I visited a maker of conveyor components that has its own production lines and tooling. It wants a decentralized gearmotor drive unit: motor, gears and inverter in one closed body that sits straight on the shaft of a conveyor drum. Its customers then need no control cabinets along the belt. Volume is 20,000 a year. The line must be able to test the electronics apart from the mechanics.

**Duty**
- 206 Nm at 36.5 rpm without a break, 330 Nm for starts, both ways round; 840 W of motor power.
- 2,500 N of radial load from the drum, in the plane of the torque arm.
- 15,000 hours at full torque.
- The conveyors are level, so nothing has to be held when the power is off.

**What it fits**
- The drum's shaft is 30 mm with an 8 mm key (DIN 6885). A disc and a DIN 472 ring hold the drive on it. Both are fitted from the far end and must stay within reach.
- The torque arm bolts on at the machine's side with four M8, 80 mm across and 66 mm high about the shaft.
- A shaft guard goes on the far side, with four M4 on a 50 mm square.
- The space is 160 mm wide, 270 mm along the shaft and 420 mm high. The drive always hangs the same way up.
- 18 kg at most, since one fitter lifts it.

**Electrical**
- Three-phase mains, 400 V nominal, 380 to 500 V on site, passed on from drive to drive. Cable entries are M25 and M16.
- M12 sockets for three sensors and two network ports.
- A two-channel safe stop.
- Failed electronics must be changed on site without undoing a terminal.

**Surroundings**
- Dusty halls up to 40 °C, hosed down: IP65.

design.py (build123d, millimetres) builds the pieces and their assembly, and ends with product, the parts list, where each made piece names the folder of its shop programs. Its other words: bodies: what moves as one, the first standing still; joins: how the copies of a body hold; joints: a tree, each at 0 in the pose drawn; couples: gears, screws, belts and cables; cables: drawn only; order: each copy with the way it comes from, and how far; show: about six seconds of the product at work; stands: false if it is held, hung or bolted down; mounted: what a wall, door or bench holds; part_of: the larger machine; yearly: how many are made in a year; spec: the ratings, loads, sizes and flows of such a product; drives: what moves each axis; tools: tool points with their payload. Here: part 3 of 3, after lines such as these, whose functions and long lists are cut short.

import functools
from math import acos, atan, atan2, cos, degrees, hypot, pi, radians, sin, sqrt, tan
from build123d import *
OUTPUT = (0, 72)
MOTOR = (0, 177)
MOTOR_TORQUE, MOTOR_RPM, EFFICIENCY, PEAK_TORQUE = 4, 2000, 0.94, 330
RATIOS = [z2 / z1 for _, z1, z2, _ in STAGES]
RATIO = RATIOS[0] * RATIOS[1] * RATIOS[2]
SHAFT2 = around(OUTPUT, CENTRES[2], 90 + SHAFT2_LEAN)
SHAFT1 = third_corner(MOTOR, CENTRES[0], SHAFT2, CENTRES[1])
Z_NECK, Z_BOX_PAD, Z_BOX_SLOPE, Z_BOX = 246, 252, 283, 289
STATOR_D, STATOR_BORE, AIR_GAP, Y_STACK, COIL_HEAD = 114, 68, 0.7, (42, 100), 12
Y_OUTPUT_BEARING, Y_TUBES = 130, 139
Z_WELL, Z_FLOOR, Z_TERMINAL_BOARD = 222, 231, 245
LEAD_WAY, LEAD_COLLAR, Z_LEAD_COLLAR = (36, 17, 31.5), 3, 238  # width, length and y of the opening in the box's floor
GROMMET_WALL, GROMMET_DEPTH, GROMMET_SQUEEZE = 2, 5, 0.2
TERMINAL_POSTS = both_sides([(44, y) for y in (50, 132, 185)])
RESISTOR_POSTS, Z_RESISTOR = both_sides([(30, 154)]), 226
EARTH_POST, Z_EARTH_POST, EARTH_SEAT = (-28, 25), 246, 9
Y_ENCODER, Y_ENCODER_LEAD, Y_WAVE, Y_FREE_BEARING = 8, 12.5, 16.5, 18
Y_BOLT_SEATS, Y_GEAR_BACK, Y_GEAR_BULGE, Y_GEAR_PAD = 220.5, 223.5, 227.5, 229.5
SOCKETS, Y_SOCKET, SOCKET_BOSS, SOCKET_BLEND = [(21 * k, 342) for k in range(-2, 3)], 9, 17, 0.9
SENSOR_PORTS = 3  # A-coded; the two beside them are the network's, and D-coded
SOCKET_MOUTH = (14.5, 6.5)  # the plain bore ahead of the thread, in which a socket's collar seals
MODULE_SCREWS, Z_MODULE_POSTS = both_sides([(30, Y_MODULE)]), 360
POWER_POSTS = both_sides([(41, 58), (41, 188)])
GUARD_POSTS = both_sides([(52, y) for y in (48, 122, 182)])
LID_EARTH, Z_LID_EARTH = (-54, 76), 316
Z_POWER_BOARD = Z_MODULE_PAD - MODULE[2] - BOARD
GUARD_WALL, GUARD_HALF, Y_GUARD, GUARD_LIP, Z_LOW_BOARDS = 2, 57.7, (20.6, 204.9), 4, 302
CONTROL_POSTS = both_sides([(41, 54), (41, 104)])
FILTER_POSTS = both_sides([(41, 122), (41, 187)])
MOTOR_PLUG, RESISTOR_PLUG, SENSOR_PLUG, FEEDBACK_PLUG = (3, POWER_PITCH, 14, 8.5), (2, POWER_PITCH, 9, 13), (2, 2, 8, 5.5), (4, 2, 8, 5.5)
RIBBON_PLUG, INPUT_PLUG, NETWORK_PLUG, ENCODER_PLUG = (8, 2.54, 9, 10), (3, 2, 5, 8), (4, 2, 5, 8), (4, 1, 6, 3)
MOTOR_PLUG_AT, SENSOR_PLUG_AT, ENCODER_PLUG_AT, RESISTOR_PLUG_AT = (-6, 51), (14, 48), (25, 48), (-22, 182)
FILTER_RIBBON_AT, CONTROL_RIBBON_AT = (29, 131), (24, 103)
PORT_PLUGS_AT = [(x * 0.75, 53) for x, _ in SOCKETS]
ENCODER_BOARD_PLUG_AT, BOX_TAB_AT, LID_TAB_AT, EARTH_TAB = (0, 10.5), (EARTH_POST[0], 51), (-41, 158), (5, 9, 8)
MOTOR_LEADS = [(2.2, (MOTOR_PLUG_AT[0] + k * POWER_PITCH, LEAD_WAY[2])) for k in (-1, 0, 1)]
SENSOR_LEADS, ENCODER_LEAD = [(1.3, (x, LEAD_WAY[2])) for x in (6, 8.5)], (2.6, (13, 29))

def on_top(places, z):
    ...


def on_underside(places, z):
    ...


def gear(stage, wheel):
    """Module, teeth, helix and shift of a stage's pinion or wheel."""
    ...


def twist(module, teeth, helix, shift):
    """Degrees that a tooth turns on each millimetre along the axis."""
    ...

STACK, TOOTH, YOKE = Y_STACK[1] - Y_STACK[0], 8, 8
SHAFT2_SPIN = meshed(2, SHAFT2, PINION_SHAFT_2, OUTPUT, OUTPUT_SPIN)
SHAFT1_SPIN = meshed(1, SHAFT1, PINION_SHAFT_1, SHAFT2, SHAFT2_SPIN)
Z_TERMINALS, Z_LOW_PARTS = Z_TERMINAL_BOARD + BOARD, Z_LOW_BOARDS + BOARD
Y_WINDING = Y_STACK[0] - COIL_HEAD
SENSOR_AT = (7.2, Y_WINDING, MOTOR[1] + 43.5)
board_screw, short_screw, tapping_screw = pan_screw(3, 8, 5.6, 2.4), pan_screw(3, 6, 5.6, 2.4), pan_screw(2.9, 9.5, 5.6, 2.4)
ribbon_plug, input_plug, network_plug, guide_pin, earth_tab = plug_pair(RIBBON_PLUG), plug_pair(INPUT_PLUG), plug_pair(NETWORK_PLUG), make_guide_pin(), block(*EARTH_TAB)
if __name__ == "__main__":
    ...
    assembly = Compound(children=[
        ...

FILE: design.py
        *[place * input_plug for place in on_underside(PORT_PLUGS_AT[:SENSOR_PORTS], Z_POWER_BOARD)],  # Input connector
        *[place * network_plug for place in on_underside(PORT_PLUGS_AT[SENSOR_PORTS:], Z_POWER_BOARD)],  # Network connector
        *[place * board_screw for place in on_top(TERMINAL_POSTS, Z_TERMINALS) + on_underside(GUARD_POSTS, Z_BOX - GUARD_WALL)],  # Screw M3x8
        *[place * short_screw for place in on_top(RESISTOR_POSTS, Z_RESISTOR + 1.5) + on_underside(MODULE_SCREWS, Z_MODULE_POSTS - 1.5) + on_underside(POWER_POSTS, Z_POWER_BOARD)],  # Screw M3x6
        *[place * tapping_screw for place in on_top(CONTROL_POSTS + FILTER_POSTS, Z_LOW_PARTS)],  # Tapping screw
    ])


# ================================================================ product
RED, BRIGHT, STEEL = "#e8402a paint", "zinc steel", "steel"
A380, GEAR_STEEL = "aluminium A380", "case-hardening steel 16MnCr5"
FRONT, REAR, ABOVE, BELOW = [0, -1, 0], [0, 1, 0], [0, 0, 1], [0, 0, -1]
MOTOR_KIT = "frameless permanent magnet servo motor 114 x 58, 400 V 840 W, 4 Nm at 2000 rpm, class F"
OUTPUT_BALLS, FIXED_BALLS, FREE_BALLS = "ball bearing 6009 C3, 45 x 75 x 16", "ball bearing 6204 2RS C3, 20 x 47 x 14", "ball bearing 6203 2RS C3, 17 x 40 x 12"
FRONT_ROLLERS, REAR_ROLLERS = "cylindrical roller bearing NJ 202 E, 15 x 35 x 11", "cylindrical roller bearing NJ 203 E, 17 x 40 x 12"
LINK_INSULATION = "1000 V at pollution degree 2, CTI 600"  # IEC 61984, for each connector that carries the link, the chopper or a motor phase
COVER_CONNECTOR = f"hybrid board connector with floating contacts, 14 signal poles and 9 power poles, 10 A, {LINK_INSULATION}"
POWER_CONNECTOR = f"board stacking connector with floating contacts, 9 poles, 7.62 mm, 12 A, {LINK_INSULATION}"
SIGNAL_CONNECTOR = "board stacking connector with floating contacts, 30 poles, 2.54 mm, 2 A"


def made(name, material, finish, **more):
    return {name: {"folder": name.lower().replace(" ", "_"), "material": material, "finish": finish, **more}}


def bought(name, sold_as, material, finish, grams, **more):
    return {name: {"bought": sold_as, "material": material, "finish": finish, "grams": grams, **more}}


def thread(d, pitch, start, end, male=True):
    return {"male": male, "d": d, "pitch": pitch, "from": [0, 0, start], "to": [0, 0, end]}


def copies(name, first, last):
    return [f"{name}-{k}" for k in range(first, last + 1)]


def put(names, way, travel, **more):
    return {"put": [names] if isinstance(names, str) else names, "from": way, "travel": travel, **more}


def bearing(number, copy):
    return [f"{number} inner ring-{copy}", f"{number} outer ring-{copy}"]


def axis_at(centre, y=Y_TUBES):
    return [centre[0], y, centre[1]]


def hinge(name, centre):
    return {"name": name, "type": "hinge", "on": "frame", "moves": name, "at": axis_at(centre), "axis": REAR}


def lead(d, colour, *points):
    return {"d": d, "finish": f"{colour} plastic", "through": [["frame", list(at), way] for at, way in points]}


def poles(size, at):
    return [at[0] + (k - (size[0] - 1) / 2) * size[1] for k in range(size[0])]


def mouth(size, at, x=None):
    """Where a wire goes into a flat plug on the terminal board."""
    return ((at[0] if x is None else x, at[1] - size[2] / 2, Z_TERMINALS + size[3] / 2), REAR)


def through_floor(place):
    return [((*place, z), ABOVE) for z in (Z_LEAD_COLLAR - GROMMET_DEPTH, Z_LEAD_COLLAR + GROMMET_WALL)]


def socket_lead(x, z, plug):
    """Dips between the socket and its plug under the power board."""
    aside = (plug[0] - x) / 20
    return [((x, Y_SOCKET + 20, z), REAR), (((x + 3 * plug[0]) / 4, plug[1] - 8.5, z - 9.3), [aside, 1, 0]), ((*plug, Z_POWER_BOARD - INPUT_PLUG[3]), ABOVE)]


# Mains, 3 x 400 V (380 to 500 V), 2 A (4 A peak): mains terminals, 5 A fuses, cover connector, choke and filter, power header, rectifier, precharge resistor and its relay, 560 V link.
# Motor, 3 x 2 A (3.5 A peak): power module, power header, current sensors, cover connector, motor connector, three 0.75 mm2 leads.
# Braking resistor, from 820 V, 2.5 A in pulses: the module's chopper, by the same way, resistor connector, two leads.
# 24 V: 0.2 A from the power board's converter, which the link feeds through a 600 V limiter, or 1 A from the backup terminals; to the sensor sockets, and by the signal header to the control board.
# 15 V, 0.06 A for the gates and the precharge relay: on the power board. The conveyor's stop button opens two safe-torque-off inputs: the first cuts this supply, the second the gates' optocouplers.
# 3.3 V, 1 A: on the control board; it feeds the current sensors and the encoder, and reads the winding sensor, through ribbon, cover connector and their leads.
# Earth: each mains cable has a clamp on the housing. From a third stud a lead, and a leading pole of the cover connector, take it to a stud in the electronics cover.
# The motor's leads lie flat, below the cable entries. The ribbon is 20 wide
cables = [
    *[lead(d, colour, ((x, y, MOTOR[1] + sqrt((STATOR_D / 2 - YOKE) ** 2 - x * x)), ABOVE), *through_floor((x, y)), mouth(MOTOR_PLUG, MOTOR_PLUG_AT, x))
      for (d, (x, y)), colour in zip(MOTOR_LEADS, ("brown", "black", "grey"))],
    *[lead(d, "white", ((SENSOR_AT[0] + dx, Y_WINDING - 1, SENSOR_AT[2] + 2.5), ABOVE), *through_floor(place), mouth(SENSOR_PLUG, SENSOR_PLUG_AT, x))
      for (d, place), dx, x in zip(SENSOR_LEADS, (-0.8, 0.8), poles(SENSOR_PLUG, SENSOR_PLUG_AT))],
    lead(ENCODER_LEAD[0], "grey", ((0, Y_ENCODER_LEAD - 0.8, MOTOR[1] + ENCODER_BOARD_PLUG_AT[1] + ENCODER_PLUG[2] / 2), ABOVE), ((0, Y_ENCODER_LEAD, MOTOR[1] + 26), ABOVE),
         *through_floor(ENCODER_LEAD[1]), mouth(FEEDBACK_PLUG, ENCODER_PLUG_AT)),
    *[lead(2.2, "white", ((x + 14, RESISTOR_POSTS[0][1] + 18, Z_WELL + 6), REAR), ((x + 6, 186, Z_WELL + 6), [-0.4, 1, 0]), ((x, 195.2, 238), ABOVE), ((x, 195.2, 261), ABOVE),
           ((x, 188.6, 267.6), FRONT), ((x, RESISTOR_PLUG_AT[1], Z_TERMINALS + RESISTOR_PLUG[3]), BELOW)) for x in poles(RESISTOR_PLUG, RESISTOR_PLUG_AT)],
    lead(2.6, "green", ((EARTH_POST[0], EARTH_POST[1] + 11, Z_EARTH_POST + 2), REAR), ((BOX_TAB_AT[0], BOX_TAB_AT[1] - EARTH_TAB[1] / 2, Z_TERMINALS + EARTH_TAB[2] / 2), REAR)),
    lead(1, "grey", ((*FILTER_RIBBON_AT, Z_LOW_PARTS + RIBBON_PLUG[3]), ABOVE), ((26.5, 117, Z_LOW_PARTS + 20), FRONT), ((*CONTROL_RIBBON_AT, Z_LOW_PARTS + RIBBON_PLUG[3]), BELOW)),
    *[lead(2.6, "black", *socket_lead(x, z, plug)) for (x, z), plug in zip(SOCKETS, PORT_PLUGS_AT)],
    lead(2.6, "green", ((LID_TAB_AT[0], LID_TAB_AT[1] - EARTH_TAB[1] / 2, Z_POWER_BOARD - EARTH_TAB[2] / 2), FRONT), ((-44, 122, 332), [-0.1, -1, -0.7]),
         ((LID_EARTH[0], LID_EARTH[1] + 11, Z_LID_EARTH - 2), FRONT)),
]

SOCKET_THREADS = [thread(14, 1, -SOCKET_MOUTH[1], -12), thread(12, 1, 1, -8, False)]
SOLDERED = {
    "Encoder board-1": ["Encoder connector-1"],
    "Terminal board-1": ["Cover socket-1", *copies("Mains terminal", 1, 2), "Control terminal-1", "Motor connector-1", "Sensor connector-1", "Feedback connector-1", "Resistor connector-1", "Earth tab-1"],
    "Power board-1": [*copies("Link capacitor", 1, 2), "Power header-1", "Signal header-1", *copies("Input connector", 1, 3), *copies("Network connector", 1, 2), "Earth tab-2", "Power module-1"],
    "Filter board-1": ["Power socket-1", "Ribbon connector-1", "Mains choke-1", "Cover plug-1"],
    "Control board-1": ["Ribbon connector-2", "Signal socket-1", "Memory socket-1"],
}

product = {
    "name": "Decentralized gearmotor drive unit",
    "yearly": 20000,
    "pieces": {
        **made("Housing", A380, RED), **made("Motor cover", A380, RED), **made("Gear cover", A380, RED), **made("Electronics cover", A380, RED),
        **made("Motor gasket", "rubber NBR", "#8c2416 rubber"), **made("Cover gasket", "rubber NBR", "black rubber"),
        **made("Lead grommet", "rubber NBR", "black rubber"),
        **made("Rotor shaft", GEAR_STEEL, STEEL), **made("Pinion shaft 1", GEAR_STEEL, STEEL), **made("Pinion shaft 2", GEAR_STEEL, STEEL),
        **made("Wheel 1", GEAR_STEEL, STEEL), **made("Wheel 2", GEAR_STEEL, STEEL), **made("Output wheel", GEAR_STEEL, STEEL),
        **made("Hollow shaft", "alloy steel 42CrMo4", STEEL), **made("Spacer sleeve", "steel C45", STEEL),
        **made("Earth clamp", "stainless steel 304", "stainless steel"), **made("Guard", "PC-ABS V0", "dark grey plastic"),
        **made("Rating label", "PET", "white plastic"), **made("Status label", "PET", "white plastic"),
        **{k: v for name in ("Terminal", "Filter", "Control", "Power", "Encoder") for k, v in made(f"{name} board", "FR4", "green plastic").items()},
        **bought("Stator", MOTOR_KIT, "electrical steel M270-35A", "blackened steel", 1840), **bought("Stator winding", MOTOR_KIT, "copper", "copper", 900),
        **bought("Rotor", MOTOR_KIT, "electrical steel M270-35A", STEEL, 1220),
        **bought("Winding sensor", "Pt1000 temperature sensor with leads, reinforced insulation", "ceramic", "white plastic", 0.1),
        "Encoder magnet": {"bought": "MAGNET 6x3"},  # magnetised across its diameter
        # Tight seats and a warm shaft take up a bearing's clearance, so those of the output and the rotor are C3. The rotor's are sealed and greased
        **bought("6009 inner ring", OUTPUT_BALLS, "bearing steel 100Cr6", STEEL, 80), **bought("6009 outer ring", OUTPUT_BALLS, "bearing steel 100Cr6", STEEL, 165),
        **bought("6204 inner ring", FIXED_BALLS, "bearing steel 100Cr6", STEEL, 36), **bought("6204 outer ring", FIXED_BALLS, "bearing steel 100Cr6", STEEL, 72),
        **bought("6203 inner ring", FREE_BALLS, "bearing steel 100Cr6", STEEL, 22), **bought("6203 outer ring", FREE_BALLS, "bearing steel 100Cr6", STEEL, 44),
        **{f"6201 {side} ring": {"bought": "BEARING 6201"} for side in ("inner", "outer")},
        **bought("6302 inner ring", "ball bearing 6302, 15 x 42 x 13", "bearing steel 100Cr6", STEEL, 26), **bought("6302 outer ring", "ball bearing 6302, 15 x 42 x 13", "bearing steel 100Cr6", STEEL, 56),
        **bought("NJ202 inner ring", FRONT_ROLLERS, "bearing steel 100Cr6", STEEL, 11), **bought("NJ202 outer ring", FRONT_ROLLERS, "bearing steel 100Cr6", STEEL, 37),
        **bought("NJ203 inner ring", REAR_ROLLERS, "bearing steel 100Cr6", STEEL, 20), **bought("NJ203 outer ring", REAR_ROLLERS, "bearing steel 100Cr6", STEEL, 50),
        **bought("Bore circlip", "circlip DIN 472 47 x 1.75", "spring steel", "blackened steel", 7.5, flexible=True),
        **bought("Shaft circlip", "circlip DIN 471 20 x 1.2", "spring steel", "blackened steel", 1.3, flexible=True),
        **bought("Wave washer", "gap-type wave spring that clings in a 40 mm bore, 3 x 0.6 strip, 3 mm free", "spring steel", "blackened steel", 1.6, flexible=True),
        **bought("Support washer 12", "support washer DIN 988 S 12 x 18 x 1.2", "spring steel", STEEL, 1.3),
        **bought("Support washer 17", "support washer DIN 988 S 17 x 24 x 1.5", "spring steel", STEEL, 2.6),
        **bought("Shim 32", "shim washer DIN 988 22 x 32 x 0.5", "spring steel", STEEL, 1.6), **bought("Shim 35", "shim washer DIN 988 25 x 35 x 0.5", "spring steel", STEEL, 1.8),
        **bought("Shim 75", "shim washer DIN 988 60 x 75 x 0.5", "spring steel", STEEL, 6.1),  # all three are picked from the gauged parts for 0.05 of end play
        **bought("Key 5", "parallel key DIN 6885 A 5 x 5 x 12", "steel C45", STEEL, 2.2), **bought("Key 6", "parallel key DIN 6885 A 6 x 6 x 16", "steel C45", STEEL, 4.2),
        **bought("Key 14", "parallel key DIN 6885 A 14 x 9 x 25", "steel C45", STEEL, 22),
        **bought("Output seal", "radial shaft seal DIN 3760 45 x 62 x 7", "rubber FKM", "#38383c rubber", 16),
        **bought("Rotor seal", "radial shaft seal DIN 3760 18 x 30 x 7", "rubber FKM", "#38383c rubber", 5),
        "Dowel": {"bought": "ISO2338 5x16"}, **bought("Guide pin", "locating pin 4 x 26 with a tapered nose and a knurled shank", "stainless steel 303", "stainless steel", 2.4),
        **bought("Case screw", "low-head socket screw DIN 7984 M5x20, 8.8, with locking patch", "bolt steel 23MnB4", RED, 3.6, threads=[thread(5, 0.8, 0, -20)]),  # 5 Nm
        **bought("Tie bolt", "thread-rolling hexagon screw DIN 7500 D M6x120 with captive sealing washer", "bolt steel 23MnB4", RED, 30, threads=[thread(6, -1, -102, -120)]),  # 6 Nm
        **bought("Long bolt", "hexagon screw with captive sealing washer M5x90, A2, with locking patch", "stainless steel 304", "stainless steel", 16, threads=[thread(5, 0.8, -74, -90)]),  # 3 Nm
        **bought("Earth screw", "pan-head screw with captive spring washer DIN 6900 M5x10, A2", "stainless steel 304", "stainless steel", 3.3, threads=[thread(5, 0.8, 0, -9.4)]),
        **bought("Earth stud screw", "pan-head screw with captive spring washer DIN 6900 M4x10", "cold-heading steel C10C", BRIGHT, 2, threads=[thread(4, 0.7, 0, -9.5)]),
        # The three sizes of machine screw for the boards have a locking patch
        "Encoder screw": {"bought": "ISO7045 M2.5x6"}, "Screw M3x8": {"bought": "ISO7045 M3x8"}, "Screw M3x6": {"bought": "ISO7045 M3x6"}, "Tapping screw": {"bought": "TAPPING 2.9x9.5"},
        **bought("Oil plug", "screw plug DIN 908 M10x1 with captive sealing ring", "free-cutting steel 11SMnPb30", RED, 8, threads=[thread(10, 1, 0, -8)]),
        **bought("Breather", "breather valve M10x1", "brass C360", "brass", 11, threads=[thread(10, 1, 0, -8)]),
        **bought("Entry plug M25", "blanking plug M25x1.5 with sealing ring, IP68", "PA6-GF30", RED, 5, threads=[thread(25, 1.5, 0, -9)]),
        **bought("Entry plug M16", "blanking plug M16x1.5 with sealing ring, IP68", "PA6-GF30", RED, 2.5, threads=[thread(16, 1.5, 0, -9)]),
        **bought("M12 socket", "M12 panel socket, A-coded, 4 poles, 30 V 4 A, IP67, with leads", "brass C360", "nickel", 13, threads=SOCKET_THREADS),
        **bought("M12 network socket", "M12 panel socket, D-coded, 4 poles, 100BASE-TX, IP67, with leads", "brass C360", "nickel", 13, threads=SOCKET_THREADS),
        **bought("Socket cap", "M12 protective screw cap, IP67", "PA6", "#3a3a3e plastic", 1.6, threads=[thread(12, 1, 0, -6)]),
        **bought("Light guide", "barbed light pipe for a 3 mm hole, IP67", "PC", "clear", 0.5),
        **bought("Braking resistor", "aluminium-clad braking resistor 330 ohm 50 W with thermal cut-out", "aluminium 6063-T6", "aluminium", 55),
        **bought("Power module", "intelligent power module 1200 V 10 A, six IGBTs with gate drivers, bootstrap diodes and brake chopper, inputs active low", "PBT-GF30 V0", "black plastic", 45),
        **bought("Link capacitor", "film capacitor 5 uF 1300 V", "PBT-GF30 V0", "blue plastic", 32),
        **bought("Cover socket", COVER_CONNECTOR + ", socket", "PBT-GF30 V0", "black plastic", 45), **bought("Cover plug", COVER_CONNECTOR + ", plug", "PBT-GF30 V0", "black plastic", 55),
        **bought("Mains terminal", "keyed header with side-entry spring terminal plug, 3 poles, 7.62 mm, 1000 V 24 A", "PA6 V0", "grey plastic", 25),
        **bought("Control terminal", "keyed header with spring terminal plug, 8 poles, 5 mm, 10 A", "PA6 V0", "orange plastic", 14),
        **bought("Motor connector", f"keyed header with side-entry plug, 3 poles, 7.62 mm, 12 A, {LINK_INSULATION}", "PA6 V0", "green plastic", 5),
        **bought("Resistor connector", f"keyed header with plug, 2 poles, 7.62 mm, 12 A, {LINK_INSULATION}", "PA6 V0", "green plastic", 3.5),
        **bought("Power socket", POWER_CONNECTOR + ", socket", "PBT-GF30 V0", "black plastic", 14), **bought("Power header", POWER_CONNECTOR + ", header", "PBT-GF30 V0", "black plastic", 30),
        **bought("Signal socket", SIGNAL_CONNECTOR + ", socket", "PBT-GF30 V0", "black plastic", 5), **bought("Signal header", SIGNAL_CONNECTOR + ", header", "PBT-GF30 V0", "black plastic", 15),
        **bought("Mains choke", "current-compensated three-phase choke, 3 x 2.5 mH, 4 A 600 V", "copper", "copper", 50),
        **bought("Ribbon connector", "keyed box header with ribbon plug, 16 poles, 2.54 mm, 1 A", "PBT-GF30 V0", "black plastic", 3),
        **bought("Input connector", "keyed header with plug, 3 poles, 2 mm, 2 A", "PA6 V0", "white plastic", 0.5),
        **bought("Network connector", "keyed header with plug, 4 poles, 2 mm, 2 A", "PA6 V0", "white plastic", 0.6),
        **bought("Sensor connector", "keyed header with side-entry plug, 2 poles, 2 mm, 2 A", "PA6 V0", "white plastic", 0.4),
        **bought("Feedback connector", "keyed header with side-entry plug, 4 poles, 2 mm, 2 A", "PA6 V0", "white plastic", 0.6),
        **bought("Encoder connector", "keyed header with side-entry plug, 4 poles, 1 mm, 1 A", "PA6 V0", "white plastic", 0.1),
        **bought("Memory socket", "socket for a memory key, 4 poles", "PBT-GF30 V0", "black plastic", 1), **bought("Memory module", "serial EEPROM memory key, 3.3 V", "PC V0", "red plastic", 3),
        **bought("Grommet", "slit cable grommet for a 6 mm hole", "rubber EPDM", "black rubber", 0.2),
        **bought("Earth lug", "crimp ring terminal M4, 2.5 mm2", "copper", "tin", 1), **bought("Earth tab", "6.3 mm board tab with locking flag receptacle", "brass C260", "tin", 1.6),
    },
    "bodies": {
        "frame": ["Housing-1"],
        "output": ["Hollow shaft-1", "Output wheel-1", "Key 14-1", "Spacer sleeve-1", *copies("6009 inner ring", 1, 2)],
        "shaft 2": ["Pinion shaft 2-1", "Wheel 2-1", "Key 6-1", "Support washer 17-1", "NJ202 inner ring-1", "NJ203 inner ring-1"],
        "shaft 1": ["Pinion shaft 1-1", "Wheel 1-1", "Key 5-1", "Support washer 12-1", "6201 inner ring-1", "6302 inner ring-1"],
        "rotor": ["Rotor shaft-1", "Rotor-1", "Encoder magnet-1", "Shaft circlip-1", "6204 inner ring-1", "6203 inner ring-1"],
    },
    "joins": [
        # The stator is shrunk into the bare housing at 180 C. Once that has cooled to 90 C, the 6204 goes in
        # The 6201 slides into its H7 seat. The 6302 follows wheel 2, which cannot pass it: it is warmed to 110 C and slips on, so that no force passes the balls
        *[[name, "Housing-1", "press"] for name in ("Stator-1", "6204 outer ring-1", "6009 outer ring-1", "NJ202 outer ring-1", "Output seal-1", "Rotor seal-1", "Dowel-1", "Dowel-2")],
        *[[name, "Housing-1", "press"] for name in ("Guide pin-1", "Guide pin-2", "Cover gasket-1", "Lead grommet-1")],
        *[[name, "Rotor shaft-1", "press"] for name in ("Rotor-1", "6204 inner ring-1", "6203 inner ring-1")],
        *[[name, "Pinion shaft 1-1", "press"] for name in ("Wheel 1-1", "6201 inner ring-1", "6302 inner ring-1")],
        *[[name, "Pinion shaft 2-1", "press"] for name in ("Wheel 2-1", "NJ202 inner ring-1", "NJ203 inner ring-1")],
        *[[name, "Hollow shaft-1", "press"] for name in ("Output wheel-1", *copies("6009 inner ring", 1, 2))],
        *[[name, "Electronics cover-1", "press"] for name in copies("Light guide", 1, 4)],
        *[[name, plate, "solder"] for plate, names in SOLDERED.items() for name in names],
        ["Output seal-2", "Gear cover-1", "press"], ["Grommet-1", "Motor cover-1", "press"], ["Wave washer-1", "Motor cover-1", "press"],
        ["Memory module-1", "Memory socket-1", "press"],  # plugged in, and held by the socket's contact springs
        ["Bore circlip-1", "Housing-1", "snap"], ["Shaft circlip-1", "Rotor shaft-1", "snap"],
        ["Encoder magnet-1", "Rotor shaft-1", "glue"], ["Winding sensor-1", "Stator winding-1", "glue"],
        ["Rating label-1", "Motor cover-1", "glue"], ["Status label-1", "Electronics cover-1", "glue"], ["Motor gasket-1", "Motor cover-1", "glue"],
    ],
    "joints": [hinge("output", OUTPUT), hinge("shaft 2", SHAFT2), hinge("shaft 1", SHAFT1), hinge("rotor", MOTOR)],
    "couples": [
        {"follows": "shaft 2", "drive": "output", "ratio": -RATIOS[2], "between": ["Pinion shaft 2-1", "Output wheel-1"]},
        {"follows": "shaft 1", "drive": "shaft 2", "ratio": -RATIOS[1], "between": ["Pinion shaft 1-1", "Wheel 2-1"]},
        {"follows": "rotor", "drive": "shaft 1", "ratio": -RATIOS[0], "between": ["Rotor shaft-1", "Wheel 1-1"]},
    ],
    # The inverter measures two phase currents and holds the motor to the gears' peak torque.
    # The gears run in 0.75 l of oil, up to the level plug in the gear cover, whose joint has an anaerobic sealant; neither is drawn
    "drives": [{"joint": "output", "by": ["Stator-1", "Rotor-1"], "rated": round(MOTOR_TORQUE * RATIO * EFFICIENCY), "peak": PEAK_TORQUE, "speed": round(MOTOR_RPM * 6 / RATIO), "brake": False}],
    "tools": [{"on": "Hollow shaft-1", "at": axis_at(OUTPUT, Y_GEAR_PAD), "payload_kg": 250}],
    "cables": cables,
    "order": [
        {"put": ["Housing-1"]},
        {"group": "stator", "steps": [{"put": ["Stator-1", "Stator winding-1"]}, put("Winding sensor-1", FRONT, 10)]}, put("@stator", FRONT, 120),
        put(bearing(6204, 1), FRONT, 130), put("Bore circlip-1", FRONT, 120),
        # The rotor is led in between two centres; the rear one reaches through the gear case and the bearing.
        {"group": "rotor", "steps": [{"put": ["Rotor shaft-1"]}, put("Rotor-1", FRONT, 95)]}, put("@rotor", FRONT, 180),
        put("Shaft circlip-1", REAR, 100), put("Rotor seal-1", REAR, 100), put(bearing(6203, 1), FRONT, 35), put("Encoder magnet-1", FRONT, 20),
        {"group": "encoder", "steps": [{"put": ["Encoder board-1"]}, put("Encoder connector-1", REAR, 10)]},
        {"group": "motor cover", "steps": [{"put": ["Motor cover-1"]}, put("Grommet-1", ABOVE, 10), put("@encoder", REAR, 30), put(copies("Encoder screw", 1, 2), REAR, 30),
                                           put("Wave washer-1", REAR, 25), put("Motor gasket-1", REAR, 30)]},
        put("@motor cover", FRONT, 40), put(copies("Tie bolt", 1, 8), FRONT, 135), put("Lead grommet-1", ABOVE, 65),
        put(["Shim 32-1", "Shim 35-1", "Shim 75-1"], REAR, 95),
        put(bearing(6009, 1), REAR, 95), put("NJ202 outer ring-1", REAR, 95),
        {"group": "output", "steps": [{"put": ["Hollow shaft-1"]}, put("Key 14-1", BELOW, 15), put("Output wheel-1", REAR, 90), put("Spacer sleeve-1", REAR, 60)]}, put("@output", REAR, 110),
        # The pinion shafts get their front bearings on the press, before they go in.
        {"group": "shaft 1", "steps": [{"put": ["Pinion shaft 1-1"]}, put("Key 5-1", [cos(radians(SHAFT1_SPIN)), 0, -sin(radians(SHAFT1_SPIN))], 10), put("Wheel 1-1", FRONT, 35),
                                       put("Support washer 12-1", FRONT, 20), put(bearing(6201, 1), FRONT, 20)]},
        put("@shaft 1", REAR, 95, lead=360 / twist(*gear(0, True)), at=axis_at(SHAFT1)),
        {"group": "shaft 2", "steps": [{"put": ["Pinion shaft 2-1"]}, put("Key 6-1", [cos(radians(SHAFT2_SPIN)), 0, -sin(radians(SHAFT2_SPIN))], 10), put("Wheel 2-1", REAR, 40),
                                       put("NJ202 inner ring-1", FRONT, 20), put("Support washer 17-1", REAR, 20), put(bearing("NJ203", 1), REAR, 20)]},
        put("@shaft 2", REAR, 95, lead=360 / twist(*gear(1, True)), at=axis_at(SHAFT2)),
        put(bearing(6009, 2), REAR, 35), put(bearing(6302, 1), REAR, 35),
        put(copies("Dowel", 1, 2), REAR, 35), put("Gear cover-1", REAR, 40),
        put(copies("Case screw", 1, 12), REAR, 30), put("Output seal-2", REAR, 20), put("Output seal-1", FRONT, 140),
        put(["Oil plug-2", "Oil plug-3", "Breather-1"], REAR, 25), put("Oil plug-1", FRONT, 140),
        put("Braking resistor-1", ABOVE, 80), put(copies("Screw M3x6", 1, 2), ABOVE, 80), put(copies("Earth clamp", 3, 4), ABOVE, 55), put(copies("Earth stud screw", 3, 4), ABOVE, 60),
        {"group": "terminals", "steps": [{"put": ["Terminal board-1"]}, put(SOLDERED["Terminal board-1"], ABOVE, 10)]}, put("@terminals", ABOVE, 60), put(copies("Screw M3x8", 1, 6), ABOVE, 60),
        put("Earth lug-1", ABOVE, 55), put("Earth stud screw-1", ABOVE, 60), put(copies("Guide pin", 1, 2), ABOVE, 20), put("Cover gasket-1", ABOVE, 25),
        {"group": "power", "steps": [{"put": ["Power board-1"]}, put(SOLDERED["Power board-1"][:-1], BELOW, 10), put("Power module-1", ABOVE, 10)]},
        {"group": "filter", "steps": [{"put": ["Filter board-1"]}, put(SOLDERED["Filter board-1"][:-1], ABOVE, 10), put("Cover plug-1", BELOW, 10)]},
        {"group": "control", "steps": [{"put": ["Control board-1"]}, put(SOLDERED["Control board-1"][:-1], ABOVE, 10), put("Memory socket-1", BELOW, 10)]},
        {"group": "guard", "steps": [{"put": ["Guard-1"]}, put("@filter", ABOVE, 50), put("@control", ABOVE, 20), put(copies("Tapping screw", 1, 8), ABOVE, 20), put("Memory module-1", BELOW, 25)]},
        {"group": "inverter", "steps": [
            {"put": ["Electronics cover-1"]}, put(copies("M12 socket", 1, 3) + copies("M12 network socket", 1, 2), FRONT, 30), put("@power", BELOW, 80), put(copies("Screw M3x6", 3, 4), BELOW, 80),
            put(copies("Screw M3x6", 5, 8), BELOW, 70), put("Earth lug-2", BELOW, 35), put("Earth stud screw-2", BELOW, 40), put("@guard", BELOW, 40), put(copies("Screw M3x8", 7, 12), BELOW, 40),
            put("Status label-1", ABOVE, 15), put(copies("Light guide", 1, 4), ABOVE, 70), put(copies("Socket cap", 1, 5), FRONT, 15)]},
        put("@inverter", ABOVE, 40), put(copies("Long bolt", 1, 4), ABOVE, 100),
        put(copies("Entry plug M25", 1, 2) + copies("Entry plug M16", 1, 2), FRONT, 30),
        put(copies("Entry plug M25", 3, 4) + copies("Entry plug M16", 3, 4), [-1, 0, 0], 20), put(copies("Entry plug M25", 5, 6) + copies("Entry plug M16", 5, 6), [1, 0, 0], 20),
        put(copies("Earth clamp", 1, 2), FRONT, 15), put(copies("Earth screw", 1, 2), FRONT, 20), put("Rating label-1", FRONT, 15),
    ],
    "show": [{"light": True, "seconds": 0.5}, {"move": {"output": 360}, "seconds": 3.5, "steady": True}, {"move": {"output": 180}, "seconds": 2, "steady": True}],
    "stands": False,
    "mounted": ["Gear cover-1"],  # by the torque arm's four holes, with the drum's shaft in the bore
    "part_of": "conveyor",
    # The control board's processor has no firmware
    "spec": {"grams": 16000, "size": [139, 238, 373], "volts": 400, "watts": 840, "ip": 65,
             "loads": [{"joint": "output", "newton_metres": 206}, {"on": "Hollow shaft-1", "newtons": 2500, "way": BELOW, "at": axis_at(OUTPUT, Y_GEAR_PAD)}]},
}
